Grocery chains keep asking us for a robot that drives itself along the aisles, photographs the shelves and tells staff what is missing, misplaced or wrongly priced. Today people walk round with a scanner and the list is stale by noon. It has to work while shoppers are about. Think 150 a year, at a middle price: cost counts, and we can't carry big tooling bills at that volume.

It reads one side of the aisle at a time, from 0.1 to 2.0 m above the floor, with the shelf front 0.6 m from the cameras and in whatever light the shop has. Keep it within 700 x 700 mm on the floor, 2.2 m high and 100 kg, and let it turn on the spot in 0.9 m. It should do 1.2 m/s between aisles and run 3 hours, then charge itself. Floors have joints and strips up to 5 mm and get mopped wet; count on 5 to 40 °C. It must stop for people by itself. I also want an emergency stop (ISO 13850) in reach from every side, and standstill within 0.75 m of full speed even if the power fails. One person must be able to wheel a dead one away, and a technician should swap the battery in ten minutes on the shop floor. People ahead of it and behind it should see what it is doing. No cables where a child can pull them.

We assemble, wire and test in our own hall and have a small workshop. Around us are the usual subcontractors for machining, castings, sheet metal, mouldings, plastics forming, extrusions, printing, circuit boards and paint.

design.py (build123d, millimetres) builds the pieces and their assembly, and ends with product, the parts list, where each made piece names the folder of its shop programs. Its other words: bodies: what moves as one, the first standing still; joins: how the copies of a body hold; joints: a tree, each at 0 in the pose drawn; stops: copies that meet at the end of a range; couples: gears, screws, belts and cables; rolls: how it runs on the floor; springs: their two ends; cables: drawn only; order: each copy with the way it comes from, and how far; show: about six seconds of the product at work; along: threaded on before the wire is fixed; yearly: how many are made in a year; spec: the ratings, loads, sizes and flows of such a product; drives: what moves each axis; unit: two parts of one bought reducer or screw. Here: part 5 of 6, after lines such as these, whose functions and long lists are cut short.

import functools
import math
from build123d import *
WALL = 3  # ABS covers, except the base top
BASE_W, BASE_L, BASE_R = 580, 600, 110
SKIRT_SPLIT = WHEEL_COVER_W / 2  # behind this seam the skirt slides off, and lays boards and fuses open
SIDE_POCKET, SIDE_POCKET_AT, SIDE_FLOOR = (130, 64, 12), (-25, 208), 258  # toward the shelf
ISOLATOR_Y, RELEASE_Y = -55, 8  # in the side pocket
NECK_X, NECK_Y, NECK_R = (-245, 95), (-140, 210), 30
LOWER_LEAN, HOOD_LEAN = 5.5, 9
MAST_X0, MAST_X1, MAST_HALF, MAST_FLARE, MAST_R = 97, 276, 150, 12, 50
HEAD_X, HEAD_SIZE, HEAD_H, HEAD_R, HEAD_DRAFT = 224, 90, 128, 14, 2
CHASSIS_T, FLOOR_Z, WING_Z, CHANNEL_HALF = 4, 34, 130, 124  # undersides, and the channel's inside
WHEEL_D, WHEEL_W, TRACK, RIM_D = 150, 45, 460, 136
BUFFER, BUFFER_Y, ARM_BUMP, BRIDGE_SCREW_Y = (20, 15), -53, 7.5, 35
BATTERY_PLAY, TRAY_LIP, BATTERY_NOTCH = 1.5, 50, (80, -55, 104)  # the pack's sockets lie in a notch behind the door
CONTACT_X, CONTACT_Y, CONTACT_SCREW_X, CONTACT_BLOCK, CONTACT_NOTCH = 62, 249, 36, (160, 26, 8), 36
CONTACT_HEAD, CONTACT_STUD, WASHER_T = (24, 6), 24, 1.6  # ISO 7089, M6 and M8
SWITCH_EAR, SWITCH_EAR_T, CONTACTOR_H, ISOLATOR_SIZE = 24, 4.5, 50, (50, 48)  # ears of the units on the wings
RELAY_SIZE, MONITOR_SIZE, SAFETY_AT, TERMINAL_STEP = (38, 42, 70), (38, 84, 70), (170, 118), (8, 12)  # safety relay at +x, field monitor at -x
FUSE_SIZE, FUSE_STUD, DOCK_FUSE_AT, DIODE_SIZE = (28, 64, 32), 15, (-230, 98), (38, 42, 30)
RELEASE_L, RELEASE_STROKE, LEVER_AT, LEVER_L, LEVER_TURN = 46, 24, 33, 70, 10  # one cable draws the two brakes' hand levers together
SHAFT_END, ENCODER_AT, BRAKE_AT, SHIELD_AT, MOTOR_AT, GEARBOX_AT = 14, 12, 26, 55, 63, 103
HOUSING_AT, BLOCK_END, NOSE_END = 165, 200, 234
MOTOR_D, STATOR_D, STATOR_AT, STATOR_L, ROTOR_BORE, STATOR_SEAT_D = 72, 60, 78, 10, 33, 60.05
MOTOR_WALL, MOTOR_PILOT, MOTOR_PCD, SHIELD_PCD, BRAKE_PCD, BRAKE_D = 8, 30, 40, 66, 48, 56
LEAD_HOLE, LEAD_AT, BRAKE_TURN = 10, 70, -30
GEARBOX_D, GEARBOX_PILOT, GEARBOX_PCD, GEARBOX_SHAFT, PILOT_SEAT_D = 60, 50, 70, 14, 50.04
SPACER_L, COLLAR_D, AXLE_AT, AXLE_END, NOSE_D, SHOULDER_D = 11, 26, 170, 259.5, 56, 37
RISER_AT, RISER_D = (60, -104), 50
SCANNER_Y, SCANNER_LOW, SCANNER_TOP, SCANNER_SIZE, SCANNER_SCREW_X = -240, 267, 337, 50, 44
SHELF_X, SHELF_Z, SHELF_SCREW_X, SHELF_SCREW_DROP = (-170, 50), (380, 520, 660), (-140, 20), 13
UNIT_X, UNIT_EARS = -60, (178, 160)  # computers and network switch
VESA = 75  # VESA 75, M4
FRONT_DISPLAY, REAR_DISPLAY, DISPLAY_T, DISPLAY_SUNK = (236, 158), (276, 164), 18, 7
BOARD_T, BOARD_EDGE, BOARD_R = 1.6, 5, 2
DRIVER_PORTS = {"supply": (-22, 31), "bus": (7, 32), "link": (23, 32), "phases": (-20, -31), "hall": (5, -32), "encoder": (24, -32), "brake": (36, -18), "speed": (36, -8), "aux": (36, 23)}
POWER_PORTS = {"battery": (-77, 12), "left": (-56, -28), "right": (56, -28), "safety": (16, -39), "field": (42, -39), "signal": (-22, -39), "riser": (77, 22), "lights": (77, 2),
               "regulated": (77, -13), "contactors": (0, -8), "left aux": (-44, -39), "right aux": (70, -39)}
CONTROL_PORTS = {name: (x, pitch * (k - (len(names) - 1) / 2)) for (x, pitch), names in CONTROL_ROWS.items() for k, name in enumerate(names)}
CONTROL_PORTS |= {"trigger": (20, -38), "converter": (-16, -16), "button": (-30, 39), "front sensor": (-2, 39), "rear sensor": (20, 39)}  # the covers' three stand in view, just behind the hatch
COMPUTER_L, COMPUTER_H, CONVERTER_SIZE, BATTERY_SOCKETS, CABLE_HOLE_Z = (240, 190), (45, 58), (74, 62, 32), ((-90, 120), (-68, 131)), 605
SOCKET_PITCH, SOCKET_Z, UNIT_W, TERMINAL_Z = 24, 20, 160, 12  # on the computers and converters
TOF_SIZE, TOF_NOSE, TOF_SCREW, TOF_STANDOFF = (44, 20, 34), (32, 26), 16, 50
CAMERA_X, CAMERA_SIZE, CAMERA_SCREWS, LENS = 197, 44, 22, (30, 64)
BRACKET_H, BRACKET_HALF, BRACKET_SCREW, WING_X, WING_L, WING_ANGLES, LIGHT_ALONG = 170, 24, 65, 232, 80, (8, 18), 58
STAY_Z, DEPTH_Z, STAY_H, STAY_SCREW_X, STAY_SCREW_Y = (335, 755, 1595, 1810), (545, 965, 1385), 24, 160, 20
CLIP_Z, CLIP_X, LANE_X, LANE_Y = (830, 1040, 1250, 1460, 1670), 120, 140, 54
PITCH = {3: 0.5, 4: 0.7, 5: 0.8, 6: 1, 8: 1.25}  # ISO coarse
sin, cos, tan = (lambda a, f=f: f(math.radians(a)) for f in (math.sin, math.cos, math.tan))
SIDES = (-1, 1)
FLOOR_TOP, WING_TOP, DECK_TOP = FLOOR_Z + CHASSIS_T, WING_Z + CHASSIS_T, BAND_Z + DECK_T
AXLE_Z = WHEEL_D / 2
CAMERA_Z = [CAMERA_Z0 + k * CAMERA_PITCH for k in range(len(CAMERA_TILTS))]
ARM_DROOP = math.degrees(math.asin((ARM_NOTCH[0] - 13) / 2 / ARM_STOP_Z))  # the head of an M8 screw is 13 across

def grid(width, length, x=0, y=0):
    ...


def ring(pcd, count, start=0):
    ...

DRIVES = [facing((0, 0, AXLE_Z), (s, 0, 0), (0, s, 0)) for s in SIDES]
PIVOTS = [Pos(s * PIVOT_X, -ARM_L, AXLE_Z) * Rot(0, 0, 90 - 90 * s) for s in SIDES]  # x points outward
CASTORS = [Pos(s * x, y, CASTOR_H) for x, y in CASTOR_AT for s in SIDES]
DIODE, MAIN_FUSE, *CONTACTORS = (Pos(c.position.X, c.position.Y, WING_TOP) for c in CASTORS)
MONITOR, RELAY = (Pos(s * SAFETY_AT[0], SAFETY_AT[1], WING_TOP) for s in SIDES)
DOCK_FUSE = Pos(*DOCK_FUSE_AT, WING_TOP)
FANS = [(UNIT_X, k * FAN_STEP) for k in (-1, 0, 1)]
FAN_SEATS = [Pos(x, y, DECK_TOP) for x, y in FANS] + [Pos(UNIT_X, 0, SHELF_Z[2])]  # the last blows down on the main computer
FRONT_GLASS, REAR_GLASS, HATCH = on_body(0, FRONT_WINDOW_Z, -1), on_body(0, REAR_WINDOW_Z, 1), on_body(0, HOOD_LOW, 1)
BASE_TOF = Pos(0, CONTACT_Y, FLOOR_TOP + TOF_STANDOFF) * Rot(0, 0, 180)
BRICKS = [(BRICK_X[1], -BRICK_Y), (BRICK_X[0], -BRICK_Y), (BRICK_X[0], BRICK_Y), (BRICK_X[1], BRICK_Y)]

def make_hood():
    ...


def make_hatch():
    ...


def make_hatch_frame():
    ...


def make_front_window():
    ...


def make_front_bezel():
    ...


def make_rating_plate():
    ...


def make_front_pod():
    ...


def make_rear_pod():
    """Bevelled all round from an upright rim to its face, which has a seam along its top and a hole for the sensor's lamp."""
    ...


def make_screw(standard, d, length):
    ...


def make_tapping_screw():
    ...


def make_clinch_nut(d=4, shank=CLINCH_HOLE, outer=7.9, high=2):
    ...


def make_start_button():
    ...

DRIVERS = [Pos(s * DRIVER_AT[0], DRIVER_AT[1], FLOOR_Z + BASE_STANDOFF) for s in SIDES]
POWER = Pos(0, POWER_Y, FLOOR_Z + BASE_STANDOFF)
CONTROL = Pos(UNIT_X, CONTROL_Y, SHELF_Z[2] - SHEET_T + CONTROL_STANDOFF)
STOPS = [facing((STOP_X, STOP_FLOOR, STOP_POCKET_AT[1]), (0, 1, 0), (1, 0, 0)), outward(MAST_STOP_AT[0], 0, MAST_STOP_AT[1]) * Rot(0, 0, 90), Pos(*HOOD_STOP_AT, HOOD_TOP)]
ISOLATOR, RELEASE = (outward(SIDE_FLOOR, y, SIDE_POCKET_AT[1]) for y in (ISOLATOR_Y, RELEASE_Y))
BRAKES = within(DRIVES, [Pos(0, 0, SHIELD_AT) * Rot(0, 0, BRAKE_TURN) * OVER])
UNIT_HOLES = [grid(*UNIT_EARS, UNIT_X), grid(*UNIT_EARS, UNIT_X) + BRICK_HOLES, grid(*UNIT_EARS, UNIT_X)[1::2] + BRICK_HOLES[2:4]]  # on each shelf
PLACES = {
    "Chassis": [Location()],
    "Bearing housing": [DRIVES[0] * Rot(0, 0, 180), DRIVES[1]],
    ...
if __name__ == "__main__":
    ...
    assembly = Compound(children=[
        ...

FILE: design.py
        *[p * piece for piece in [make_start_button()] for p in PLACES["Start button"]],  # Start button
        *[p * piece for piece in [make_front_pod()] for p in PLACES["Front pod"]],  # Front pod
        *[p * piece for piece in [make_rating_plate()] for p in PLACES["Rating plate"]],  # Rating plate
        *[p * piece for piece in [make_hood()] for p in PLACES["Hood"]],  # Hood
        *[p * piece for piece in [make_front_window()] for p in PLACES["Front window"]],  # Front window
        *[p * piece for piece in [make_front_bezel()] for p in PLACES["Front bezel"]],  # Front bezel
        *[p * piece for piece in [make_rear_pod()] for p in PLACES["Rear pod"]],  # Rear pod
        *[p * piece for piece in [make_tapping_screw()] for p in PLACES["Pod screw"]],  # Pod screw
        *[p * piece for piece in [make_screw("ISO7380", 3, 8)] for p in PLACES["Sensor screw"]],  # Sensor screw
        *[p * piece for piece in [make_hatch_frame()] for p in PLACES["Hatch frame"]],  # Hatch frame
        *[p * piece for piece in [make_clinch_nut()] for p in PLACES["Hatch nut"]],  # Hatch nut
        *[p * piece for piece in [make_hatch()] for p in PLACES["Hatch"]],  # Hatch
        *[p * piece for piece in [make_screw("ISO7380", 4, 10)] for p in PLACES["Hatch screw"]],  # Hatch screw
    ])


# ---------------------------------------------------------------- the product
PALE, GREY, DARK = "#d3d4cf paint", "#bfc0bb paint", "#5f6266 paint"
GEARBOX = "planetary gearbox, frame 60, two stages, 15:1, 16 N m, keyed input 8"
MOTOR = "frameless torque motor 60 x 10, bore 33, 0.5 N m, 24 V 8 A 3000 rpm, Hall sensors"
BRAKE = "spring-applied brake, springs for 0.3 N m, 24 V, bore 8, 56 x 29, with hand release and dust ring"
ENCODER = "optical kit encoder 1024 lines, 5 V, hub 8"
CASTOR = "swivel castor, top plate 77 x 67, 75 x 25 polyurethane, trail 25, 75 kg"
STOP = "emergency stop button 22 mm, 40 mm head, twist release, 2 NC"
ISOLATOR_UNIT = "battery isolator switch for a panel hole of 22, 2 poles, 48 V 63 A"
RELEASE_UNIT = "twist-lock pull control for a Bowden cable, M22 with two flats, stroke 24, with a two-pole switch"
SCANNER = "planar laser scanner 270 degrees, 20 m, powered over Ethernet, 4 W"
FAN = "axial fan 80 x 80 x 25, 24 V 3 W, 64 m3/h, with speed signal"


def made(folder, material, finish, **more):
    return dict(folder=folder, material=material, finish=finish, **more)


def standard(name, **more):
    return dict(bought=name, **more)


def unit(name, material, finish, grams, **more):
    return dict(bought=name, material=material, finish=finish, grams=grams, **more)


def threads(d, places, start, end, male=False, pitch=None):
    return [{"male": male, "d": d, "pitch": pitch or PITCH[d], "from": [x, y, start], "to": [x, y, end]} for x, y in places]


VESA_THREADS = threads(4, grid(VESA, VESA), -DISPLAY_T, 9 - DISPLAY_T)
SCANNER_THREADS, TOF_THREADS = threads(3, [(s * 17, s * 17) for s in SIDES], 0, -8), threads(3, [(s * TOF_SCREW, 0) for s in SIDES], 0, 8)
PIECES = {
    "Chassis": made("chassis", "mild steel S235", "black paint"),
    "Bearing housing": made("bearing_housing", "aluminium 6061-T6", "aluminium"),
    "Wheel bearing outer": standard("BEARING 6004"),
    "Wheel bearing inner": standard("BEARING 6004"),
    "Inner spacer": made("inner_spacer", "free-cutting steel 11SMnPb30", "blackened steel"),
    "Outer spacer": made("outer_spacer", "free-cutting steel 11SMnPb30", "blackened steel"),
    "Circlip": unit("bore circlip DIN 472 42 x 1.75, groove 44.5 x 1.85", "spring steel", "blackened spring steel", 5.434, flexible=True),
    "Axle": made("axle", "steel C45", "blackened steel", threads=threads(8, [(0, 0)], AXLE_END, AXLE_END - 16)),
    "Wheel key": unit("parallel key DIN 6885 A 6 x 6 x 14", "steel C45", "steel", 3.6),
    "Wheel hub": made("wheel_hub", "aluminium 6061-T6", "black anodised aluminium"),
    "Tread": made("tread", "TPU", "black rubber"),
    "Wheel washer": unit("large washer 8.4 x 30 x 2.5", "steel", "zinc steel", 13),
    "Wheel screw": standard("ISO7380 M8x16"),
    "Gearbox case": unit(GEARBOX, "steel", "blackened steel", 760, threads=threads(5, ring(GEARBOX_PCD, 4, 45), HOUSING_AT, HOUSING_AT - 10) + threads(4, ring(MOTOR_PCD, 4, 45), GEARBOX_AT, GEARBOX_AT + 10)),
    "Gearbox output": unit(GEARBOX, "steel", "steel", 310),
    "Gearbox input": unit(GEARBOX, "steel", "steel", 20),
    "Gearbox screw": standard("ISO4762 M5x45"),
    "Motor housing": made("motor_housing", "aluminium 6061-T6", "aluminium"),
    "Motor screw": standard("ISO4762 M4x12"),
    "Lead bush": unit("nylon cable bush for a 10 hole, 8.4 clear", "PA6", "black plastic", 0.3),
    "Stator": unit(MOTOR, "laminated silicon steel", "steel", 68),
    "Windings": unit(MOTOR, "copper, potted", "copper", 72),
    "Rotor": unit(MOTOR, "steel ring with neodymium magnets", "nickel", 54),
    "Rotor shaft": made("rotor_shaft", "steel C45", "blackened steel"),
    "Rotor key": unit("parallel key DIN 6885 A 2 x 2 x 8", "steel C45", "steel", 0.24),
    "Motor bearing outer": standard("BEARING 6900"),
    "Motor bearing inner": standard("BEARING 6900"),
    "End shield": made("end_shield", "steel C45", "blackened steel"),
    "Wave washer": unit("wave spring washer for a 22 bore, 21.6 x 17.8 x 0.3, 30 N", "spring steel", "bright steel", 0.277, flexible=True),
    "Shield screw": standard("ISO4762 M3x16"),
    "Brake body": unit(BRAKE, "mild steel S235", "zinc steel", 254),
    "Brake plate": unit(BRAKE, "mild steel S235", "nitrided grey steel", 51),
    "Brake leads": unit(BRAKE, "copper wire in silicone", "red silicone", 0.2),
    "Brake ring": unit(BRAKE, "rubber NBR", "black rubber", 4),
    "Brake lever": unit(BRAKE, "mild steel S235", "zinc steel", 34),
    "Brake disc": unit(BRAKE, "steel hub, aluminium disc with linings", "black linings", 25),
    "Encoder case": unit(ENCODER, "aluminium", "black anodised aluminium", 24),
    "Encoder disc": unit(ENCODER, "aluminium", "aluminium", 4),
    "Brake screw": standard("ISO4762 M3x40"),
    "Housing screw": standard("ISO4762 M6x10"),
    "Housing dowel": standard("ISO2338 6x10"),
    "Castor plate": unit(CASTOR, "zinc steel", "blackened steel", 153),
    "Castor fork": unit(CASTOR, "zinc steel", "blackened steel", 194),
    "Castor wheel": unit(CASTOR, "polyurethane", "black rubber", 87),
    "Castor pad": made("castor_pad", "aluminium 6061-T6", "aluminium"),
    "Pad screw": standard("ISO4762 M6x16"),
    "Front castor screw": standard("ISO4762 M6x12"),
    "Rear castor screw": standard("ISO4762 M6x12"),
    "Arm bush": unit("flanged plain bush 10 x 12 x 10, flange 18, plastic", "filled pa6 with solid lubricant", "dark grey plastic", 0.7),
    "Pivot bracket": made("pivot_bracket", "mild steel S235", "zinc steel"),
    "Pivot screw": unit("shoulder screw 10 x 70, M8, ISO 7379, 12.9", "alloy steel 12.9", "blackened steel", 58, threads=threads(8, [(0, 0)], -3, -13, True)),
    "Pivot nut": standard("ISO4032 M8"),
    "Arm stop screw": standard("ISO4762 M8x10"),
    "Buffer": unit("rubber buffer 20 x 15, stud M6 x 6", "rubber NR", "black rubber", 12, threads=threads(6, [(0, 0)], 0, -6, True)),
    "Spring": made("spring", "spring steel", "steel"),
    "Spring bridge": made("spring_bridge", "mild steel S235", "zinc steel"),
    "Bridge screw": standard("ISO4762 M4x10"),
    "Belly pan": made("belly_pan", "stainless steel 304", "stainless steel"),
    "Pan screw": standard("ISO7380 M4x6"),
    "Post": made("post", "aluminium 6061-T6", "aluminium"),
    "Post screw": standard("ISO4762 M8x20"),
    "Battery tray": made("battery_tray", "mild steel S235", "zinc steel"),
    "Tray screw": standard("ISO7380 M4x6"),
    "Battery": unit("lithium iron phosphate battery pack 25.6 V 60 Ah with protection board, thermistor and charge gauge on CAN", "ABS case", "blue plastic", 14000),
    "Battery strap": made("battery_strap", "mild steel S235", "zinc steel"),
    "Battery pad": made("battery_pad", "foam", "black foam"),
    "Strap screw": standard("ISO4762 M4x6"),
    "Battery gate": made("battery_gate", "mild steel S235", "zinc steel"),
    "Gate screw": standard("ISO4762 M4x10"),
    "Gate bracket": made("gate_bracket", "mild steel S235", "zinc steel"),
    "Gate bracket screw": standard("ISO4762 M4x8"),
    "Isolator": unit(ISOLATOR_UNIT, "PA6", "black plastic", 130, threads=threads(22, [(0, 0)], 8, -2, True, 1.5) + threads(3, [(0, 0)], 20, 11)),
    "Isolator knob": unit(ISOLATOR_UNIT, "PA6", "red plastic", 12),
    "Knob screw": standard("ISO4762 M3x10"),
    "Brake release": unit(RELEASE_UNIT, "zinc", "zinc steel", 60, threads=threads(22, [(0, 0)], -0.5, -16, True, 1.5)),
    "Release knob": unit(RELEASE_UNIT, "steel", "yellow plastic", 28),
    "Safety relay": unit("two-channel safety relay 24 V with manual reset and feedback loop", "PA6", "yellow plastic", 160),
    "Field monitor": unit("safety controller 24 V 4 W for a laser scanner: automatic restart, two encoder inputs, field-set outputs, three delayed relay outputs", "PA6", "yellow plastic", 280),
    "Contactor": unit("sealed DC contactor 48 V 50 A with mirror contact, coil 24 V 3 W", "PA6", "black plastic", 130),
    "Main fuse": unit("bolt-down fuse 58 V 40 A, breaking 2 kA, in a covered holder", "PA6", "black plastic", 60),
    "Dock fuse": unit("bolt-down fuse 58 V 30 A, breaking 2 kA, in a covered holder", "PA6", "black plastic", 60),
    "Charge diode": unit("potted ideal diode module 60 V 50 A with covered terminals", "aluminium", "black anodised aluminium", 90),
    "Switch screw": standard("ISO4762 M4x10"),
    "Contact block": made("contact_block", "acetal (POM)", "black plastic"),
    "Charging contact": made("charging_contact", "brass C360", "nickel", threads=threads(6, [(0, 0)], 7, CONTACT_STUD, True)),
    "Contact washer": standard("ISO7089 M6"),
    "Contact nut": standard("ISO4032 M6"),
    "Ring terminal": unit("ring terminal M6, 6 mm2", "copper", "tin", 3),
    "Contact block screw": standard("ISO7380 M4x12"),
    "Sensor standoff": unit("hexagon standoff, male and female, M3 x 50", "brass", "nickel", 10, threads=threads(3, [(0, 0)], 0, 10) + threads(3, [(0, 0)], TOF_STANDOFF, TOF_STANDOFF + 6, True)),
    "Standoff screw": standard("ISO7380 M3x12"),
    "Base sensor": unit("time-of-flight sensor 5 V 2 W, CAN", "PC", "black plastic", 45, threads=TOF_THREADS),
    "Range sensor": unit("time-of-flight sensor 5 V 2 W, CAN, looks out at 45 degrees", "PC", "black plastic", 45, threads=TOF_THREADS),
    "Splash guard": made("splash_guard", "aluminium 5052-H32", "aluminium"),
    "Splash guard screw": standard("ISO7380 M4x6"),
    "Base standoff": standard("STANDOFF M3x16"),
    "Driver board": made("driver_board", "FR4", "green"),
    "Power board": made("power_board", "FR4", "green"),
    "Base board screw": standard("ISO4762 M3x8"),
    "Door bracket": made("door_bracket", "mild steel S235", "zinc steel"),
    "Door bracket screw": standard("ISO4762 M4x8"),
    "Front skirt": made("front_skirt", "ABS V0", DARK),
    "Rear skirt": made("rear_skirt", "ABS V0", DARK),
    "Skirt bracket": made("skirt_bracket", "mild steel S235", "zinc steel"),
    "Skirt screw": standard("ISO4762 M4x8"),
    "Door": made("door", "ABS V0", DARK),
    "Door screw": standard("ISO7380 M4x8", finish="blackened steel"),
    "Wheel cover": made("wheel_cover", "ABS V0", DARK),
    "Wheel cover screw": standard("ISO7380 M4x8", finish="dark grey paint"),
    "Stop pocket": made("stop_pocket", "PA12", "#8c8e90 paint"),
    "Side pocket": made("side_pocket", "PA12", "#8c8e90 paint"),
    "Stop button": unit(STOP, "pa6", "black plastic", 14, threads=threads(22, [(0, 0)], -13, -0.5, True, 1.5)),
    "Stop button head": unit(STOP, "pa6", "red plastic", 14),
    "Stop button nut": unit(STOP, "pa6", "grey plastic", 4, threads=threads(22, [(0, 0)], -8.122, -2.024, False, 1.5)),
    "Stop button contacts": unit(STOP, "pa6", "grey plastic", 28),
    "Panel nut": unit("panel nut M22 x 1.5", "PA6", "grey plastic", 4, threads=threads(22, [(0, 0)], 0, 5, False, 1.5)),
    "Base top": made("base_top", "ABS V0", DARK),
    "Neck": made("neck", "ABS V0", "black plastic"),
    "Base top screw": standard("ISO7380 M4x10", finish="blackened steel"),
    "Deck": made("deck", "aluminium 6061-T6", "aluminium"),
    "Ceiling": made("ceiling", "ABS V0", "black plastic"),
    "Ceiling screw": standard("ISO7380 M4x10", finish="blackened steel"),
    "LED strip": unit("self-adhesive LED strip 24 V 15 W, 8 wide, 2.1 m", "silicone", "white", 45),
    "Light band": made("light_band", "acrylic", "#f4f2ff plastic"),
    "Deck screw": standard("ISO4762 M8x25"),
    "Riser bush": unit("nylon snap bush for a 50 hole in 8 plate, 46 clear", "PA6", "black plastic", 4, flexible=True),
    "Foot dowel": standard("ISO2338 6x20"),
    "Shell pin": standard("ISO2338 6x20"),
    "Filter guide": made("filter_guide", "stainless steel 304", "stainless steel"),
    "Filter guide screw": standard("ISO7380 M4x10"),
    "Filter frame": made("filter_frame", "ABS V0", "black plastic"),
    "Fan filter": made("fan_filter", "foam", "grey foam"),
    "Fan frame": unit(FAN, "pbt, glass-filled", "black plastic", 44),
    "Fan rotor": unit(FAN, "pbt, glass-filled", "dark grey plastic", 30),
    "Fan guard": unit("wire finger guard 80 x 80", "steel", "chrome", 16),
    "Fan screw": standard("ISO4762 M4x35"),
    "Fan nut": standard("CLINCH M4"),
    "Laser scanner": unit(SCANNER + ", with two safety outputs and two inputs that choose among four protective fields", "PC", "black plastic", 130, threads=SCANNER_THREADS),
    "Scanner bracket": made("scanner_bracket", "aluminium 5052-H32", "aluminium"),
    "Scanner screw": standard("ISO4762 M3x8"),
    "Scanner bracket screw": standard("ISO4762 M4x8"),
    "Spine": made("spine", "aluminium 6063-T6", "anodised aluminium"),
    "Mast foot": made("mast_foot", "aluminium 6061-T6", "aluminium"),
    "Spine screw": standard("ISO4762 M6x25"),
    "Front gusset": made("front_gusset", "aluminium 5052-H32", "aluminium"),
    "Rear gusset": made("rear_gusset", "aluminium 5052-H32", "aluminium"),
    "Gusset screw": standard("ISO4762 M5x12"),
    "Foot washer": standard("ISO7089 M8"),
    "Foot screw": standard("ISO4762 M8x30"),
    "Camera bracket": made("camera_bracket", "aluminium 5052-H32", "black anodised aluminium"),
    "Camera": unit("network camera 12 MP with three-position liquid lens of at least 42 degrees upright field and trigger input, powered over Ethernet, 4 W", "aluminium", "black anodised aluminium", 170, threads=[dict(t, **{"from": [x, -BRACKET_HALF, 0], "to": [x, 7 - BRACKET_HALF, 0]}) for x in (0, CAMERA_SCREWS) for t in threads(3, [(0, 0)], 0, 7)]),
    "Camera screw": standard("ISO4762 M3x8"),
    "Thermal pad": made("thermal_pad", "silicone", "grey silicone"),
    "Light board": made("light_board", "FR4", "white"),
    "Light lens": unit("linear lens for LED strips, 20 degrees, 13 x 8, cut to 118", "acrylic", "clear", 11),
    "Light nut": standard("CLINCH M3"),
    "Light screw": standard("ISO7380 M3x6"),
    "Bracket screw": standard("ISO4762 M4x6"),
    "Face stay": made("face_stay", "aluminium 5052-H32", "black anodised aluminium"),
    "Stay nut": standard("CLINCH M4"),
    "Depth bracket": made("depth_bracket", "aluminium 5052-H32", "black anodised aluminium"),
    "Depth camera": unit("stereo depth camera 5 V 3 W, USB", "aluminium", "dark grey paint", 75, threads=threads(3, [(s * STAY_SCREW_Y, 0) for s in SIDES], 0, 6)),
    "Depth camera screw": standard("ISO4762 M3x6"),
    "Stop bracket": made("stop_bracket", "aluminium 5052-H32", "black anodised aluminium"),
    "Stop grommet": unit("rubber grommet for a 12 mm hole, 12 x 9, 2 mm panel", "rubber", "black rubber", 0.7, flexible=True),
    "Stop standoff": standard("STANDOFF M4x10"),
    "Stay screw": standard("ISO7380 M4x6"),
    "Eyes bracket": made("eyes_bracket", "aluminium 5052-H32", "black anodised aluminium"),
    "Forward camera": unit("time-of-flight camera bar 5 V 3 W, USB", "aluminium", "black plastic", 70, threads=threads(3, [(0, e * 15) for e in SIDES], 0, 6)),
    "Forward camera screw": standard("ISO4762 M3x6"),
    "Eyes bracket screw": standard("ISO7380 M4x6"),
    "Cable clip": unit("nylon P-clip 25, 12 wide, M4", "PA6", "black plastic", 3),
    "Clip screw": standard("ISO7380 M4x6"),
    "Bulkhead": made("bulkhead", "aluminium 5052-H32", "aluminium"),
    "Rear bulkhead": made("rear_bulkhead", "aluminium 5052-H32", "aluminium"),
    "Grommet": unit("rubber grommet for a 25 mm hole, 25 x 19, 2 mm panel", "rubber", "black rubber", 2.99, flexible=True),
    "Bulkhead screw": standard("ISO4762 M5x8"),
    "Front display": unit("10.1 inch display, USB-C, 7 W, VESA 75", "aluminium", "white", 520, threads=VESA_THREADS),
    "Display spacer": unit("spacer sleeve 4.3 x 8 x 30", "aluminium", "aluminium", 3),
    "Front display screw": standard("ISO4762 M4x40"),
    "Rear display": unit("11.6 inch display, USB-C, 8 W, VESA 75", "aluminium", "white", 640, threads=VESA_THREADS),
    "Display bracket": made("display_bracket", "aluminium 5052-H32", "aluminium"),
    "Display nut": standard("CLINCH M4"),
    "Rear display screw": standard("ISO4762 M4x10"),
    "Display foot screw": standard("ISO7380 M4x8"),
    "Hood standoff": unit("hexagon standoff, tapped through, M4 x 50", "brass", "nickel", 13, threads=threads(4, [(0, 0)], 0, 50)),
    "Hood standoff screw": standard("ISO4762 M4x10"),
    "Bottom shelf": made("bottom_shelf", "aluminium 5052-H32", "aluminium"),
    "Shelf": made("shelf", "aluminium 5052-H32", "aluminium"),
    "Shelf nut": standard("CLINCH M4"),
    "Shelf screw": standard("ISO7380 M4x8"),
    "Unit nut": standard("CLINCH M4"),
    "Unit screw": standard("ISO4762 M4x8"),
    "Graphics computer": unit("embedded graphics computer 19 V 150 W, with a heat sink for forced air", "aluminium", "black anodised aluminium", 3600),
    "Main computer": unit("fanless computer 19 V 60 W with solid-state disk and wireless card", "aluminium", "grey anodised aluminium", 1900),
    "Converter 19 V": unit("potted DC converter, 20 to 36 V in, 19 V 300 W", "aluminium", "aluminium", 280),
    "Converter 12 V": unit("potted DC converter, 18 to 36 V in, 12 V 120 W", "aluminium", "aluminium", 280),
    "Converter 5 V": unit("potted DC converter, 18 to 36 V in, 5 V 25 W", "aluminium", "aluminium", 280),
    "Converter 24 V": unit("potted buck-boost DC converter, 18 to 36 V in, 24 V 120 W", "aluminium", "aluminium", 280),
    "Network switch": unit("network switch, 16 ports with power over Ethernet, 12 V 60 W", "steel", "dark blue paint", 480),
    "Speaker": unit("boxed speaker 4 ohm 5 W", "ABS", "black plastic", 110),
    "Antenna": unit("wireless rod antenna 2.4 and 5 GHz, stud M6", "TPU", "black plastic", 18, threads=threads(6, [(0, 0)], 0, -10, True)),
    "Antenna nut": standard("ISO4032 M6"),
    "Control standoff": standard("STANDOFF M3x12"),
    "Control board": made("control_board", "FR4", "green"),
    "Control board screw": standard("ISO4762 M3x8"),
    "Spine tie": made("spine_tie", "aluminium 5052-H32", "aluminium"),
    "Tie nut": standard("CLINCH M4"),
    "Tie screw": standard("ISO4762 M4x8"),
    "Mast shell": made("mast_shell", "ABS V0", PALE),
    "Eye insert": made("eye_insert", "PC", "black plastic"),
    "Mast pod": made("mast_pod", "PA12", PALE),
    "Mast screw": standard("ISO10642 M4x8", finish=PALE),
    "Mast pilot screw": standard("ISO4762 M4x6"),
    "Mast face": made("mast_face", "aluminium 5052-H32", "black anodised aluminium"),
    "Lens baffle": made("lens_baffle", "foam", "black foam"),
    "Pane tape": unit("double-sided acrylic foam tape 6 x 1, cut to 1533", "acrylic foam", "grey foam", 7),
    "Centre pane": made("centre_pane", "acrylic", "clear"),
    "Light pane": made("light_pane", "acrylic", "#fbfff0 plastic"),
    "Face screw": standard("ISO7380 M4x8", finish="blackened steel"),
    "Mast cap": made("mast_cap", "resin", PALE),
    "Laser ranger": unit(SCANNER, "PC", "black plastic", 130, threads=SCANNER_THREADS),
    "Ranger screw": standard("ISO7380 M3x10"),
    "Ranger bracket": made("ranger_bracket", "aluminium 5052-H32", "aluminium"),
    "Ranger bracket screw": standard("ISO4762 M3x8"),
    "Head": made("head", "PA12", "#3d4144 paint"),
    "Head pane": made("head_pane", "acrylic", "black plastic"),
    "Head screw": standard("TAPPING 2.9x9.5"),
    "Cap sleeve": unit("spacer sleeve 6.2 x 10 x 8", "aluminium", "aluminium", 1),
    "Cap washer": standard("ISO7089 M6"),
    "Cap screw": standard("ISO4762 M6x25"),
    "Lower shell": made("lower_shell", "ABS V0", GREY),
    "Collar": made("collar", "ABS V0", "black plastic"),
    "Shell bracket": made("shell_bracket", "aluminium 5052-H32", "aluminium"),
    "Shell stay": made("shell_stay", "aluminium 5052-H32", "aluminium"),
    "Shell nut": standard("CLINCH M4"),
    "Shell screw": standard("ISO4762 M4x10"),
    "Rear window": made("rear_window", "acrylic", "clear"),
    "Rear bezel": made("rear_bezel", "ABS V0", GREY),
    "Start button": unit("lit push button 22 mm, momentary, 24 V", "PA6", "#30344a plastic", 25, threads=threads(22, [(0, 0)], -0.5, -16, True, 1.5)),
    "Front pod": made("front_pod", "PA12", "#c9cac5 paint"),
    "Rating plate": made("rating_plate", "ABS", "#d0d1cd plastic"),
    "Hood": made("hood", "ABS V0", GREY),
    "Front window": made("front_window", "acrylic", "clear"),

    "Front bezel": made("front_bezel", "ABS V0", GREY),
    "Rear pod": made("rear_pod", "PA12", "#c9cac5 paint"),
    "Pod screw": standard("TAPPING 2.9x9.5"),
    "Sensor screw": standard("ISO7380 M3x8"),
    "Hatch frame": made("hatch_frame", "aluminium 5052-H32", "aluminium"),
    "Hatch nut": standard("CLINCH M4"),
    "Hatch": made("hatch", "ABS V0", GREY),
    "Hatch screw": standard("ISO7380 M4x10"),
}


def each(*names):
    return [f"{name}-{k + 1}" for name in names for k in range(len(PLACES[name]))]


def share(k, parts, *names):
    """The k-th of equal shares of the copies of each piece: 0 of 2 is the left side's."""
    return [c for name in names for copies in [each(name)] for c in copies[k * len(copies) // parts:(k + 1) * len(copies) // parts]]


def place(copy):
    name, _, number = copy.rpartition("-")
    return PLACES[name][int(number) - 1]


def put(copies, way, travel=60):
    return {"put": copies if isinstance(copies, list) else [copies], "from": [round(v, 6) for v in way], "travel": travel}


def fit(copies, travel=45, way=1):
    """Steps for copies that come in along their own z axis, such as screws."""
    ways = {}
    for copy in copies:
        ways.setdefault(tuple(round(way * v, 6) + 0 for v in Plane(place(copy)).z_dir), []).append(copy)
    return [put(some, along, travel) for along, some in ways.items()]


def group(name, steps, way, travel=60):
    return [{"group": name, "steps": steps}, put("@" + name, way, travel)]


def first(*copies):
    return {"put": list(copies)}


ABOVE, BELOW, AHEAD, BEHIND, SHELFWARD, INBOARD = (0, 0, 1), (0, 0, -1), (0, -1, 0), (0, 1, 0), (1, 0, 0), (-1, 0, 0)
HANDS = ("left", "right")
CASTOR_NAMES = [f"{end} {hand}" for end in ("front", "rear") for hand in HANDS]


def drive_steps(k):
    """Both motor bearings are pressed on the shaft by their inner rings; the outer rings then slide into their seats."""
    mine, out, back = lambda *names: share(k, 2, *names), (SIDES[k], 0, 0), (-SIDES[k], 0, 0)
    bearings, small = (list(zip(mine(f"{kind} bearing outer"), mine(f"{kind} bearing inner"))) for kind in ("Wheel", "Motor"))
    rotor = [first(*mine("Rotor shaft")), put(mine("Rotor"), back, 90), put(list(small[0]), back), put(list(small[1]), out, 30), put(mine("Rotor key"), ABOVE, 10)]
    motor = [first(*mine("Gearbox case", "Gearbox output", "Gearbox input")), put(mine("Motor housing"), back), *fit(mine("Motor screw")), *fit(mine("Lead bush"), 15), put(mine("Stator", "Windings"), back),
             *group(f"{HANDS[k]} rotor", rotor, back, 110), *group(f"{HANDS[k]} shield", [first(*mine("End shield")), put(mine("Wave washer"), out, 20)], back), *fit(mine("Shield screw")),
             put(mine("Brake body", "Brake plate", "Brake disc", "Brake leads", "Brake ring", "Brake lever"), back), put(mine("Encoder case", "Encoder disc"), back, 20), *fit(mine("Brake screw"))]
    fork = [first(*mine("Pivot bracket")), put(mine("Housing dowel"), ABOVE, 15), *fit(mine("Arm stop screw"), 15)]
    wheel = [first(*mine("Wheel hub")), {"put": mine("Tread"), "in_place": "poured"}]
    drive = [first(*mine("Bearing housing")), *fit(mine("Arm bush"), 15), put(list(bearings[1]), back, 80), put(mine("Outer spacer"), back), put(mine("Inner spacer")[0], back), put(list(bearings[0]), back), put(mine("Circlip"), back, 40),
             put(mine("Axle"), back, 100), *group(f"{HANDS[k]} motor", motor, back, 40), *fit(mine("Gearbox screw"), 60), put(mine("Inner spacer")[1], out, 40), put(mine("Wheel key"), ABOVE, 15),
             *group(f"{HANDS[k]} fork", fork, ABOVE, 80), *fit(mine("Pivot screw"), 90), *fit(mine("Pivot nut"), 12), *group(f"{HANDS[k]} wheel", wheel, out, 80), put(mine("Wheel washer"), out, 20), *fit(mine("Wheel screw"))]
    bridge = [first(*mine("Spring bridge")), put(mine("Buffer")[1], BELOW, 20)]
    return [put(mine("Buffer")[0], BELOW, 20), *group(f"{HANDS[k]} drive", drive, BELOW, 140), *fit(mine("Housing screw")), put(mine("Spring"), ABOVE), *group(f"{HANDS[k]} bridge", bridge, ABOVE), *fit(mine("Bridge screw"))]


def castor(k):
    return share(k, 4, "Castor plate", "Castor fork", "Castor wheel")


def stop_steps(k, travel):
    return [*fit(share(k, len(STOPS), "Stop button", "Stop button head"), travel), *fit([f"Stop button nut-{k + 1}"], 20, -1), *fit([f"Stop button contacts-{k + 1}"], 20, -1)]


BONDED_TO = {name: [c for c in each("Skirt bracket") if (place(c).position.Y > SKIRT_SPLIT) == rear] for name, rear in (("Front skirt", False), ("Rear skirt", True))}


def base_steps():
    nuts = each("Contact nut")
    contacts = [first("Contact block-1"), put(each("Charging contact"), BELOW, 30), put(each("Contact washer"), ABOVE, 20), put(nuts[:2], ABOVE, 20)]
    sensor = [first("Base sensor-1"), put(each("Sensor standoff"), BELOW, 20)]
    skirt = lambda name, pocket, inward: [first(f"{name}-1"), *(put(c, tuple(-Plane(place(c)).x_dir), 30) for c in BONDED_TO[name]), put(pocket, inward)]
    return [first("Chassis-1"), put(each("Base standoff"), BELOW, 25), *drive_steps(0), *drive_steps(1), put("Belly pan-1", BELOW), *fit(each("Pan screw")), put(each("Post"), ABOVE), *fit(each("Post screw")),
            put(each("Castor pad"), BELOW), *fit(each("Pad screw")), *(put(castor(k), BELOW) for k in range(4)), *fit(each("Front castor screw", "Rear castor screw"), 60),
            *group("contacts", contacts, ABOVE), *fit(each("Contact block screw")), put(each("Ring terminal"), ABOVE, 20), put(nuts[2:], ABOVE, 20), *group("rear sensor", sensor, ABOVE), *fit(each("Standoff screw")),
            put(each("Splash guard"), ABOVE), *fit(each("Splash guard screw")), put(each("Driver board", "Power board"), ABOVE, 120), *fit(each("Base board screw")),
            put(each("Safety relay", "Field monitor", "Contactor", "Main fuse", "Dock fuse", "Charge diode", "Door bracket", "Gate bracket"), ABOVE), *fit(each("Switch screw", "Door bracket screw", "Gate bracket screw")),
            put("Battery tray-1", ABOVE, 120), *fit(each("Tray screw")), put("Battery strap-1", ABOVE), *fit(each("Strap screw"), 20),
            *group("front skirt", skirt("Front skirt", "Side pocket-1", INBOARD), AHEAD, 400), put("Isolator-1", INBOARD, 40), put(each("Brake release", "Release knob"), SHELFWARD, 80), *fit(each("Panel nut")[1:]), *fit(["Isolator knob-1"]), *fit(["Knob screw-1"]),
            *group("rear skirt", skirt("Rear skirt", "Stop pocket-1", AHEAD) + stop_steps(0, 100), BEHIND, 240), *fit(each("Skirt screw")),
            put("Wheel cover-1", SHELFWARD), put("Wheel cover-2", INBOARD), *fit(each("Wheel cover screw")), put("Base top-1", ABOVE), *fit(each("Base top screw")), put("Neck-1", ABOVE)]


def battery_steps():
    """Last, and through the door, as in service."""
    gate = [first("Battery gate-1"), put("Battery pad-1", BEHIND)]
    return [put("Battery-1", AHEAD, 270), *group("gate", gate, AHEAD, 80), *fit(each("Gate screw")), put("Door-1", AHEAD), *fit(each("Door screw"))]


def fan_steps(k):
    mine = lambda *names: share(k, len(FAN_SEATS), *names)
    return [put(mine("Fan frame", "Fan rotor"), ABOVE), put(mine("Fan guard"), ABOVE, 20), *fit(mine("Fan screw"))]


def filter_steps():
    """From behind, with all covers on, as in service."""
    return group("filter", [first("Filter frame-1"), put("Fan filter-1", ABOVE, 20)], BEHIND, BASE_L / 2 - NECK_Y[0])


def deck_steps():
    deck = [first("Deck-1"), put(each("Foot dowel", "Shell pin", "Riser bush"), ABOVE, 25), {"put": ["LED strip-1"], "in_place": "wound"},  # stuck on in one turn round the deck's edge
            put("Ceiling-1", BELOW), put("Filter guide-1", BELOW), *fit(each("Ceiling screw", "Filter guide screw")), put(each("Light band"), ABOVE, 30)]
    scanner = [first("Scanner bracket-1"), put("Laser scanner-1", BELOW, 80), *fit(each("Scanner screw"))]
    return [*group("deck", deck, ABOVE), *fit(each("Deck screw")), *group("scanner", scanner, ABOVE, 80), *fit(each("Scanner bracket screw"))]


def mast_steps():
    steps = [first("Spine-1"), put("Mast foot-1", BELOW), *fit(each("Spine screw")), put("Front gusset-1", AHEAD), put("Rear gusset-1", BEHIND), *fit(each("Gusset screw"))]
    for k in range(len(CAMERA_Z)):
        mine = lambda *names: share(k, len(CAMERA_Z), *names)
        module = [first(*mine("Camera bracket")), *fit(mine("Light nut"), 10), put(mine("Camera"), SHELFWARD, 80), *fit(mine("Camera screw")), *fit(mine("Thermal pad"), 20), *fit(mine("Light board"), 20), *fit(mine("Light screw")), *fit(mine("Light lens"), 20)]
        steps += group(f"camera module {k + 1}", module, SHELFWARD)
    steps += fit(each("Bracket screw"), 100)
    for k in range(len(STAY_Z)):
        steps += group(f"stay {k + 1}", [first(f"Face stay-{k + 1}"), *fit(share(k, len(STAY_Z), "Stay nut"), 15)], SHELFWARD, 130)
    for k in range(len(DEPTH_Z)):
        steps += group(f"depth module {k + 1}", [first(f"Depth bracket-{k + 1}"), put(f"Depth camera-{k + 1}", SHELFWARD), *fit(share(k, len(DEPTH_Z), "Depth camera screw"))], SHELFWARD, 130)
    steps += group("mast stop", [first("Stop bracket-1"), *fit(["Stop grommet-1"], 15), *fit(each("Stop standoff"), 20, -1), *stop_steps(1, 60)], SHELFWARD, 130)
    eyes = [first("Eyes bracket-1"), *fit(["Forward camera-1"]), *fit(each("Forward camera screw"), 20)]
    steps += [*fit(each("Stay screw")), *group("forward camera", eyes, AHEAD), *fit(each("Eyes bracket screw")), *fit(each("Cable clip")), *fit(each("Clip screw", "Mast pilot screw"))]
    shell = [first("Mast shell-1"), *fit(["Eye insert-1"], 20, -1), *pod_steps(2, "Mast pod-1")]
    return [*group("mast", steps, ABOVE), *fit(each("Foot washer")), *fit(each("Foot screw")), *group("mast shell", shell, INBOARD, 180), *fit(each("Mast screw"), 20)]


SHELVES = each("Bottom shelf", "Shelf")


def unit_copies(name, shelf):
    start = sum(map(len, UNIT_HOLES[:shelf]))
    return each(name)[start:start + len(UNIT_HOLES[shelf])]


def frame_steps():
    """The rack is built and wired on the bench, lying on its front bulkhead, and goes on the deck as one."""
    screen = [first("Display bracket-1"), put("Rear display-1", tuple(Plane(REAR_GLASS).z_dir)), *fit(each("Rear display screw"), 30)]
    rear = [first("Rear bulkhead-1"), *fit(each("Grommet")[2:] + each("Display nut") + each("Shell nut")[2:], 15), *fit(each("Hood standoff")), *fit(each("Hood standoff screw"))]
    loads = [each("Graphics computer"), each("Main computer", "Converter 19 V", "Converter 12 V", "Converter 5 V", "Converter 24 V"), each("Network switch", "Speaker", "Antenna")]
    rack = [first("Bulkhead-1"), *fit(each("Grommet")[:2] + each("Shell nut")[:2], 15), *fit(each("Display spacer")), *fit(["Front display-1"]), *fit(each("Front display screw"))]
    for k, load in enumerate(loads):
        shelf = [first(SHELVES[k]), *fit(share(k, 3, "Shelf nut") + unit_copies("Unit nut", k), 15), put(load, ABOVE), *fit(unit_copies("Unit screw", k))]
        if k == 2:
            shelf += [*fit(each("Tie nut", "Fan nut", "Antenna nut"), 15), *fan_steps(len(FANS)), put(each("Control standoff"), BELOW, 20), put("Control board-1", ABOVE), *fit(each("Control board screw"))]
        rack += [*group(f"shelf {k + 1}", shelf, BEHIND), *fit(share(2 * k, 6, "Shelf screw"), 20)]
    rack += [*group("rear bulkhead", rear, BEHIND), *fit([c for k in (1, 3, 5) for c in share(k, 6, "Shelf screw")], 20), *group("rear display", screen, BEHIND), *fit(each("Display foot screw"))]
    return [*(step for k in range(len(FANS)) for step in fan_steps(k)),
            *group("rack", rack, ABOVE), {"put": share(0, 2, "Bulkhead screw"), "path": [[0, 0, 45], [0, -80, 0]]}, *fit(share(1, 2, "Bulkhead screw")), put("Spine tie-1", ABOVE), *fit(each("Tie screw"), 20)]


def pod_steps(k, name):
    return [*fit([f"Range sensor-{k + 1}"]), *fit(share(k, 3, "Sensor screw"), 20), *fit([name]), *fit(share(k, 3, "Pod screw"), 20)]


def cover_steps():
    face = [first("Mast face-1"), put(each("Lens baffle"), INBOARD, 30), put(each("Pane tape"), SHELFWARD, 20), put(each("Centre pane", "Light pane"), SHELFWARD, 30)]
    head = [first("Head-1"), {"put": ["Head pane-1"], "path": [[-20, 0, 0], [0, 0, -HEAD_H]]}]
    ranger = [first("Ranger bracket-1"), put("Laser ranger-1", BEHIND), *fit(each("Ranger screw"))]
    cap = [first("Mast cap-1"), put(each("Cap sleeve"), BELOW, 20), put(each("Cap washer"), ABOVE, 25), *group("ranger", ranger, ABOVE), *fit(each("Ranger bracket screw")), *group("head", head, ABOVE, 130), *fit(each("Head screw"))]
    lower = [first("Lower shell-1"), put("Collar-1", BELOW, 420), put(share(0, 2, "Shell bracket", "Shell stay"), BEHIND), put(share(1, 2, "Shell bracket", "Shell stay"), AHEAD), {"put": ["Rear bezel-1"], "path": [[0, -80, 0], [0, 0, -300]]}, *fit(["Rear window-1", "Start button-1", "Rating plate-1"]),
             *fit(["Panel nut-1"], 120), *pod_steps(0, "Front pod-1")]
    frame = [first("Hatch frame-1"), *fit(each("Hatch nut"), 15)]
    hood = [first("Hood-1"), {"put": ["Front bezel-1"], "path": [[0, 80, 0], [0, 0, -300]]}, *fit(["Front window-1"]), *group("hatch frame", frame, tuple(-Plane(HATCH).z_dir), 30), *pod_steps(1, "Rear pod-1"), *stop_steps(2, 60)]
    return [*group("mast face", face, SHELFWARD), *fit(each("Face screw")), *group("cap", cap, ABOVE), *fit(each("Cap screw")),
            {"group": "lower shell", "steps": lower}, {"put": ["@lower shell"], "path": [[0, 0, 650], [-600, 0, 0]]}, *fit(each("Shell screw")),
            {"group": "hood", "steps": hood}, {"put": ["@hood"], "path": [[0, 0, 260], [-550, 0, 0]]}, {"put": ["Hatch-1"], "path": [[0, WALL + 0.5, 0], [0, 30 * tan(HOOD_LEAN), -30], [0, 60, 0]]}, *fit(each("Hatch screw"))]


def joined(how, *pairs):
    """Pairs of names; a name stands for all its copies, shared out evenly to the other's."""
    joins = []
    for a, b in pairs:
        a, b = (each(v) if isinstance(v, str) else v for v in (a, b))
        joins += [[copy, b[k * len(b) // len(a)], how] for k, copy in enumerate(a)]
    return joins


# Every screw and nut goes on with medium thread locker, except in plastics and in the covers that open for service.
JOINS = [
    *joined("press", ("Wheel bearing inner", "Axle"), ("Motor bearing inner", "Rotor shaft"), ("Arm bush", "Bearing housing"), ("Housing dowel", "Pivot bracket"), ("Foot dowel", "Deck"), ("Shell pin", "Deck"), ("Stop standoff", "Stop bracket"),
            ("Light nut", "Camera bracket"), ("Base standoff", "Chassis"), (each("Control standoff", "Tie nut", "Fan nut"), SHELVES[2:]), ("Shell nut", each("Bulkhead", "Rear bulkhead")),
            ("Shelf nut", SHELVES), *((unit_copies("Unit nut", k), [shelf]) for k, shelf in enumerate(SHELVES)), ("Stay nut", "Face stay"), ("Display nut", "Rear bulkhead"), ("Hatch nut", "Hatch frame")),
    *joined("snap", ("Circlip", "Bearing housing"), ("Riser bush", "Deck"), (each("Grommet")[:2], "Bulkhead"), (each("Grommet")[2:], "Rear bulkhead"), ("Stop grommet", "Stop bracket"), ("Filter frame", "Neck")),
    *joined("overmould", ("Tread", "Wheel hub")),
    *joined("glue", ("Gearbox input", "Rotor shaft"), ("Gearbox output", "Axle"), ("Encoder disc", "Rotor shaft")),  # slip fits in a weak retaining compound; keys carry the gearbox's torque
    *joined("glue", ("Lead bush", "Motor housing"), (each("Motor bearing outer")[1::2], "Motor housing"),
            ("Stator", "Motor housing"), ("Rotor", "Rotor shaft"), ("Battery pad", "Battery gate"), *((copies, name) for name, copies in BONDED_TO.items()),
            ("Stop pocket", "Rear skirt"), ("Side pocket", "Front skirt"), ("Light lens", "Light board"), ("Neck", "Base top"), ("LED strip", "Deck"), ("Light band", "Ceiling"),
            ("Eye insert", "Mast shell"), ("Lens baffle", "Mast face"), ("Head pane", "Head"), ("Cap sleeve", "Mast cap"), ("Collar", "Lower shell"), ("Shell bracket", "Lower shell"), ("Shell stay", "Lower shell"), ("Fan filter", "Filter frame"),
            ("Rear bezel", "Lower shell"), ("Rear window", "Rear bezel"), ("Rating plate", "Lower shell"), ("Front bezel", "Hood"), ("Front window", "Front bezel"), ("Hatch frame", "Hood")),
    *joined("glue", ("Pane tape", "Mast face"), (each("Pane tape")[:2], "Centre pane"), (each("Pane tape")[3::2], ["Light pane-1"]), (each("Pane tape")[2::2], ["Light pane-2"])),
]
BODIES = {"frame": [], "release knob": ["Release knob-1"]}
JOINTS = [{"name": "release", "type": "slide", "on": "frame", "moves": "release knob", "at": list(RELEASE.position), "axis": [1, 0, 0], "range": [0, RELEASE_STROKE], "holds_by": ["Release knob-1", "Brake release-1"]}]
for k, (s, hand) in enumerate(zip(SIDES, HANDS)):
    BODIES[f"{hand} arm"] = share(k, 2, "Bearing housing", "Arm bush", "Wheel bearing outer", "Outer spacer", "Circlip", "Gearbox case", "Gearbox screw", "Motor housing", "Motor screw", "Lead bush", "Stator", "Windings",
                                  "Motor bearing outer", "End shield", "Wave washer", "Shield screw", "Brake body", "Brake plate", "Brake leads", "Brake ring", "Encoder case", "Brake screw")
    BODIES[f"{hand} wheel"] = share(k, 2, "Axle", "Wheel bearing inner", "Inner spacer", "Wheel key", "Wheel hub", "Tread", "Wheel washer", "Wheel screw", "Gearbox output")
    BODIES[f"{hand} rotor"] = share(k, 2, "Rotor shaft", "Rotor", "Rotor key", "Motor bearing inner", "Brake disc", "Encoder disc", "Gearbox input")
    BODIES[f"{hand} lever"] = share(k, 2, "Brake lever")
    JOINTS += [{"name": f"{hand} arm", "type": "hinge", "on": "frame", "moves": f"{hand} arm", "at": list(PIVOTS[k].position), "axis": [1, 0, 0], "range": [-ARM_DROOP, ARM_BUMP]}]
    JOINTS += [{"name": f"{hand} {part}", "type": "hinge", "on": f"{hand} arm", "moves": f"{hand} {part}", "at": [s * x, 0, AXLE_Z], "axis": [1, 0, 0]} for part, x in (("wheel", TRACK / 2), ("rotor", STATOR_AT))]
    JOINTS += [{"name": f"{hand} lever", "type": "hinge", "on": f"{hand} arm", "moves": f"{hand} lever", "at": [s * LEVER_AT, 0, AXLE_Z], "axis": [0, -s, 0], "range": [0, LEVER_TURN]}]
for k, name in enumerate(CASTOR_NAMES):
    BODIES[f"{name} fork"], BODIES[f"{name} roller"] = [f"Castor fork-{k + 1}"], [f"Castor wheel-{k + 1}"]
    JOINTS += [{"name": f"{name} swivel", "type": "hinge", "on": "frame", "moves": f"{name} fork", "at": list(CASTORS[k].position), "axis": [0, 0, 1]},
               {"name": f"{name} castor", "type": "hinge", "on": f"{name} fork", "moves": f"{name} roller", "at": list(PLACES["Castor wheel"][k].position), "axis": [1, 0, 0]}]


# ---------------------------------------------------------------- harness
# Each line is a whole cable with all its cores, of thin-wall vehicle wire. Plugs, and the ties that hold the cables to the frame, are left out
# Supply rails, each with its fuse and its cores; the pack stands at 25.6 V, from 22 V when flat to 28.8 V on the dock
#   pack, 2 x 6 mm2: battery > 40 A main fuse, 110 mm from its socket > two-pole isolator in the side pocket, which switches the robot on and off > power board
#   28.8 V, 20 A from the dock, 6 mm2: charging contacts > 30 A dock fuse > charge diode > the isolator's battery side
#     so the contacts are dead off the dock, a robot that is switched off still charges, and all that lies behind the isolator is then dead
#   pack, 6 mm2: power board > two contactors in series, with 470 ohm across them to precharge > for each wheel 15 A, 2 x 2.5 mm2 > driver's bridges > 3 x 1.5 mm2 > motor
#   pack, 25 A, 2 x 4 mm2: riser > the converters for 19, 12 and 5 V, looped
#   pack, 10 A, 2 x 1.5 mm2: riser > control board > the 24 V converter, which takes 3 A; and each light chain 4 A, 2 x 0.75 mm2
#   24 V regulated, 5 A, 2 x 0.75 mm2 to each board, then 0.34 mm2
#     power board, 3 A: safety relay, field monitor, contactors' coils and the drivers' logic; and, through a contact of the relay and one of the monitor, both brakes (aux)
#     control board, 2 A: light band, four fans, start button and trigger
#   19 V, 16 A, 2 x 1.5 mm2 each: both computers.   12 V, 10 A, 2 x 1.5 mm2: network switch, which powers its ports.   5 V, 2.5 A, 0.34 mm2: range sensors, through the control board
# What drives or reads each part
#   motor, 8 A and 15 A peak: its driver's three half bridges (phases); Hall sensors (hall); encoder (encoder), passed on to the field monitor (speed); brake, 0.4 A (brake)
#   each contactor's coil, and the brakes' own rail, which the motors can't feed, run through a contact of the safety relay and then one of the field monitor; both check the mirror contacts
#   emergency stop: stop buttons and the brake release's switch, two channels each, in series, into the safety relay. It opens at once, and stays open until the start button resets it
#   protective stop: the laser scanner's two outputs, into the field monitor alone. It drops CLEAR, on which the control board ramps the wheels down at 1.33 m/s2;
#     it opens its contacts after 1.5 s, or at once if the encoders show no ramp, and closes them by itself when the field has been clear for 2 s
#   fields: the monitor chooses among transit, scanning, creeping and backing by the wheels' speed. Backing, which the control board asks for (BACK), mutes the front field
#     while neither wheel runs forward, nor backward faster than 0.3 m/s, so that the robot frees itself from a fixed thing
#   to push the robot by hand, with or without power: pull the knob in the side pocket and turn it; its cable works both brakes' hand levers
#   drivers and the battery's gauge (charge, current, temperature): CAN from the control board (bus, link).   Control board: main computer (serial)
#   range sensors, fans with their speed signals, light band, start button: a port each on the control board, which also reads the pack's voltage, relay and monitor (signal)
#   light boards: two chains of seven, 2.9 A each at constant current, flashed for a tenth of the time; the same timer fires the cameras (trigger)
#   cameras, laser scanner, laser ranger, computers: network switch.   Depth cameras, forward camera: USB on the graphics computer
#   displays, speaker, antennas: main computer
# Leads from the covers end in plugs at the control board's rear edge, just behind the hatch. The lead of the hood's stop button has a plug of its own there. Among the thin leads, plugs that fit one socket have the same voltage on the same pins
BATTERY_D, MAIN_D, FEED_D, CORE_D, DATA_D, LEAD_D, BEND = 9, 8, 5, 4.5, 4, 3, 3.6  # diameters; bend radius in diameters
WELL_X, FAR_X, RUN_Z, LOFT_Z, LANE_PITCH = 72, -184, 205, 705, 5  # beside the shelves; over the battery; over the top shelf
CABLES = []


def at(place, x=0, y=0, z=0):
    return tuple((place * Pos(x, y, z)).position)


def to(x=None, y=None, z=None):
    """A corner of a cable's way; what is left out stays as it was."""
    return x, y, z


def lay(d, finish, *corners, start="frame", end="frame", bend=BEND):
    """A cable along straight runs, rounded at each corner. Up to its first bend it moves with the body that it starts on; the run after that flexes."""
    way = [Vector(corners[0])]
    for corner in corners[1:]:
        point = Vector(*(old if new is None else new for old, new in zip(way[-1], corner)))
        way += [point] if (point - way[-1]).length > 0.01 else []
    runs = [(b - a).normalized() for a, b in zip(way, way[1:])]
    through = [(way[0], runs[0])]
    for corner, a, b in zip(way[1:], runs, runs[1:]):
        if (half := a.get_angle(b) / 2) > 0.5:
            r = bend * d
            through += [(corner - a * r * tan(half), a), (corner + (b - a).normalized() * r * (1 / cos(half) - 1), (a + b).normalized()), (corner + b * r * tan(half), b)]
    through.append((way[-1], runs[-1]))
    bodies = [start] * min(4, len(through) - 1) + [end] * len(through)
    CABLES.append({"d": d, "finish": f"{finish} rubber", "through": [[body, [round(v, 2) for v in p], [round(v, 4) for v in t]] for body, (p, t) in zip(bodies, through)]})


def port(board, ports, name):
    return at(board, *ports[name], BOARD_T)


def drop(end):
    """Level to the place over a socket, then down into it."""
    return to(*end[:2]), end


def socket(shelf, side, k):
    """The k-th socket from the middle on a computer's -x or +x face."""
    return UNIT_X + side * (UNIT_W / 2 - 1), k * SOCKET_PITCH, SHELF_Z[shelf] + SOCKET_Z


def terminal(converter, side, k):
    x, y = BRICKS[converter]
    return x + side * CONVERTER_SIZE[0] / 2, y + k * 18, SHELF_Z[1] + TERMINAL_Z


def safety_terminal(place, size, end, k):
    """The k-th of three places on the front (-1) or rear (1) step of the safety relay or the field monitor."""
    return at(place, 11 * (k - 1), end * (size[1] - TERMINAL_STEP[0]) / 2, size[2] - TERMINAL_STEP[1])


relay, monitor = functools.partial(safety_terminal, RELAY, RELAY_SIZE), functools.partial(safety_terminal, MONITOR, MONITOR_SIZE)


def lane(side, column, row):
    """A place inside the clips on the spine's front (-1) or rear (1)."""
    return LANE_X + column * LANE_PITCH, side * (LANE_Y + row * LANE_PITCH)


def lay_base():
    power, back = lambda name, x=0, y=0: at(POWER * Pos(*POWER_PORTS[name]), x, y, BOARD_T), -WALL - ISOLATOR_SIZE[1]
    supply, gauge = (at(PLACES["Battery"][0], BATTERY_NOTCH[0] - 1, y, z) for y, z in BATTERY_SOCKETS)
    (return_inlet, inlet, dock_inlet), fused = (at(ISOLATOR, -12, y, back) for y in (-12, 0, 16)), at(MAIN_FUSE, -FUSE_SIZE[0] / 2, -FUSE_STUD, 20)
    fuse, diode = lambda place, end: at(place, 0, end * FUSE_STUD, FUSE_SIZE[2]), lambda x, end: at(DIODE, x, end * 14, DIODE_SIZE[2])
    lay(CORE_D, "red", at(Pos(supply), y=-3.6), to(x=120), to(158, *fused[1:]), fused)
    lay(CORE_D, "red", fuse(MAIN_FUSE, 1), to(z=inlet[2]), to(160, -140), to(y=inlet[1]), inlet)
    lay(CORE_D, "black", at(Pos(supply), y=3.6), to(x=105), to(130, -208), to(y=-185), to(z=return_inlet[2]), to(150, -130), to(y=inlet[1]), return_inlet)
    minus, plus = (at(terminal, 0, -20, 2.5) for terminal in PLACES["Ring terminal"])
    lay(CORE_D, "red", plus, to(x=25.5), to(z=RUN_Z + 35), to(x=-196), to(y=fuse(DOCK_FUSE, 1)[1]), *drop(fuse(DOCK_FUSE, 1)))
    lay(CORE_D, "red", fuse(DOCK_FUSE, -1), to(z=RUN_Z), to(y=-130), *drop(diode(-9, 1)))
    lay(CORE_D, "black", minus, to(x=-25.5), to(z=RUN_Z + 27), to(x=-208), to(y=-140), *drop(diode(9, 1)))
    lay(BATTERY_D, "red", diode(0, -1), to(z=dock_inlet[2]), to(x=125), to(y=dock_inlet[1]), dock_inlet)
    lay(BATTERY_D, "red", at(ISOLATOR, 12, 0, back), to(x=150), to(x=90, z=RUN_Z - 17), to(x=-110), to(y=120), *drop(power("battery")))
    lay(LEAD_D, "blue", gauge, to(x=136), to(y=-80, z=RUN_Z - 8), to(x=-41), *drop(port(DRIVERS[0], DRIVER_PORTS, "bus")))
    stud = lambda k, x, y: at(PLACES["Contactor"][k], x, y, CONTACTOR_H)
    for k, s in enumerate(SIDES):
        arm, driver = f"{HANDS[k]} arm", lambda name, x=0: at(DRIVERS[k] * Pos(*DRIVER_PORTS[name]), x, 0, BOARD_T)
        lay(LEAD_D, "grey", driver("speed"), to(z=RUN_Z + 31 + 18 * k), to(-120, 84 - 6 * k), *drop(monitor(-1, 2 - k)))
        lay(CORE_D, "red", power("contactors", 0, -s * 3.6), to(z=RUN_Z), to(x=s * 120), *drop(stud(k, 0, -11)))
        for e, colour in zip(SIDES, ("black", "red")):
            lay(LEAD_D, colour, power(HANDS[k], -s * e * 2.5), to(z=95 + 4 * e), *drop(driver("supply", e * 2.5)))
        lay(LEAD_D, "yellow", power(f"{HANDS[k]} aux"), to(z=130), *drop(driver("aux")))
        lay(FEED_D, "orange", (s * LEAD_AT - 1.6, 0, AXLE_Z + 25), to(z=131), *drop(driver("phases")), start=arm)
        lay(LEAD_D, "grey", (s * LEAD_AT + 2.6, 0, AXLE_Z + 25), to(z=131), *drop(driver("hall")), start=arm)
        lay(LEAD_D, "grey", at(DRIVES[k], 0, 24, ENCODER_AT + 6), to(z=111), to(y=40), *drop(driver("encoder")), start=arm)
        lay(LEAD_D, "red", at(BRAKES[k], 0, -42.75, 14.4), at(BRAKES[k], 0, -52, 14.4), to(z=152), *[to(-56, 15)] * (s < 0), *drop(driver("brake")), start=arm)
    lay(CORE_D, "red", stud(0, 0, 11), to(z=RUN_Z), *drop(stud(1, 0, 11)))
    lay(LEAD_D, "blue", port(DRIVERS[1], DRIVER_PORTS, "bus"), to(z=120), *drop(port(DRIVERS[0], DRIVER_PORTS, "link")))
    # Bowden cable: its sheath bears on the right lever, and its wire runs on to the left one
    eye = lambda k, side: at(PLACES["Brake lever"][k], 0, LEVER_L, 2 * side)
    lay(FEED_D, "black", eye(1, 1), to(x=90), to(150, RELEASE_Y, SIDE_POCKET_AT[1]), at(RELEASE, z=-14 - RELEASE_STROKE), start="right lever", end="release knob", bend=10)
    lay(1.6, "grey", eye(1, -1), eye(0, -1), start="right lever", end="left lever")
    # stop circuit; the rear button's lead has a bight, so that its skirt slides off
    lay(DATA_D, "yellow", relay(1, 0), to(z=RUN_Z + 6), to(45, 130), *drop(power("safety")))
    lay(FEED_D, "yellow", relay(1, 1), to(z=RUN_Z + 47), *drop(monitor(1, 1)))
    lay(DATA_D, "yellow", monitor(1, 2), to(z=RUN_Z + 13), to(x=0), *drop(power("field", -3)))
    lay(DATA_D, "yellow", monitor(1, 0), to(z=RUN_Z + 10), *drop(stud(0, -13, 0)))
    lay(DATA_D, "yellow", stud(1, -13, 0), to(z=RUN_Z + 10), to(120, 222), to(x=-120), *drop(stud(0, 13, 0)))
    lay(DATA_D, "yellow", at(STOPS[0], -5, -13, -39), to(z=RUN_Z + 33), to(x=100), to(y=175), to(x=relay(1, 2)[0]), *drop(relay(1, 2)))
    lay(LEAD_D, "yellow", at(RELEASE, 0, 9, -32), to(z=RUN_Z + 41), to(y=70), *drop(relay(-1, 2)))


def lay_risers():
    power, control = lambda name: port(POWER, POWER_PORTS, name), lambda name: port(CONTROL, CONTROL_PORTS, name)

    def down(name, z):
        """Over the top shelf's edge, along under it, and down through the deck."""
        aside = control(name)[1] - control("signal")[1]
        return control(name), to(z=LOFT_Z), to(x=WELL_X), to(z=SHELF_Z[2] - 45 - aside), to(y=RISER_AT[1] - 5 + aside), to(z=z)

    lay(LEAD_D, "blue", *down("bus", RUN_Z), *drop(port(DRIVERS[1], DRIVER_PORTS, "link")))
    lay(LEAD_D, "grey", *down("signal", RUN_Z + 9), to(y=60), *drop(power("signal")))
    lay(FEED_D, "red", *down("supply", RUN_Z + 18), *drop(power("lights")))
    lay(LEAD_D, "black", *down("base sensor", RUN_Z + 27), to(y=CONTACT_Y - 90), to(-30, CONTACT_Y - 15), to(z=FLOOR_TOP + 24), *drop(at(BASE_TOF)))
    lay(DATA_D, "orange", terminal(3, 1, -1), to(x=WELL_X - 6), to(y=RISER_AT[1] + 19), to(z=RUN_Z + 36), to(100, -60), to(y=power("regulated")[1] - 55), to(z=WING_Z), *drop(power("regulated")))
    inlet = terminal(0, 1, -1)
    lay(MAIN_D, "red", power("riser"), to(z=RUN_Z + 40), to(RISER_AT[0] - 1, RISER_AT[1]), to(z=SHELF_Z[0] + 40), to(WELL_X, inlet[1], SHELF_Z[1] - 40), to(z=inlet[2]), inlet)
    lay(LEAD_D, "yellow", (4.5, SCANNER_Y, SCANNER_TOP), to(z=SCANNER_TOP + 30), to(x=100, z=SHELF_Z[0] + 32), to(y=-160), to(RISER_AT[0] - 2, RISER_AT[1] - 16), to(z=RUN_Z + 44), to(-150, 30), to(y=66), *drop(monitor(-1, 0)))
    button, (x, y) = at(STOPS[1], 5, 13, -39), lane(-1, 1, 1)
    lay(DATA_D, "yellow", button, to(y=y), to(x, z=button[2] - 65), to(z=DECK_TOP + 55), to(x=MAST_X0 - 12), to(RISER_AT[0] - 12, RISER_AT[1] + 7), to(z=RUN_Z + 48), to(y=0), *drop(relay(-1, 0)))
    lay(LEAD_D, "yellow", at(STOPS[2], -5, 13, -39), to(y=150), to(z=LOFT_Z + 95), to(x=RISER_AT[0] - 6), to(y=RISER_AT[1] - 9.5), to(z=RUN_Z + 50), to(x=115), *drop(relay(-1, 1)))
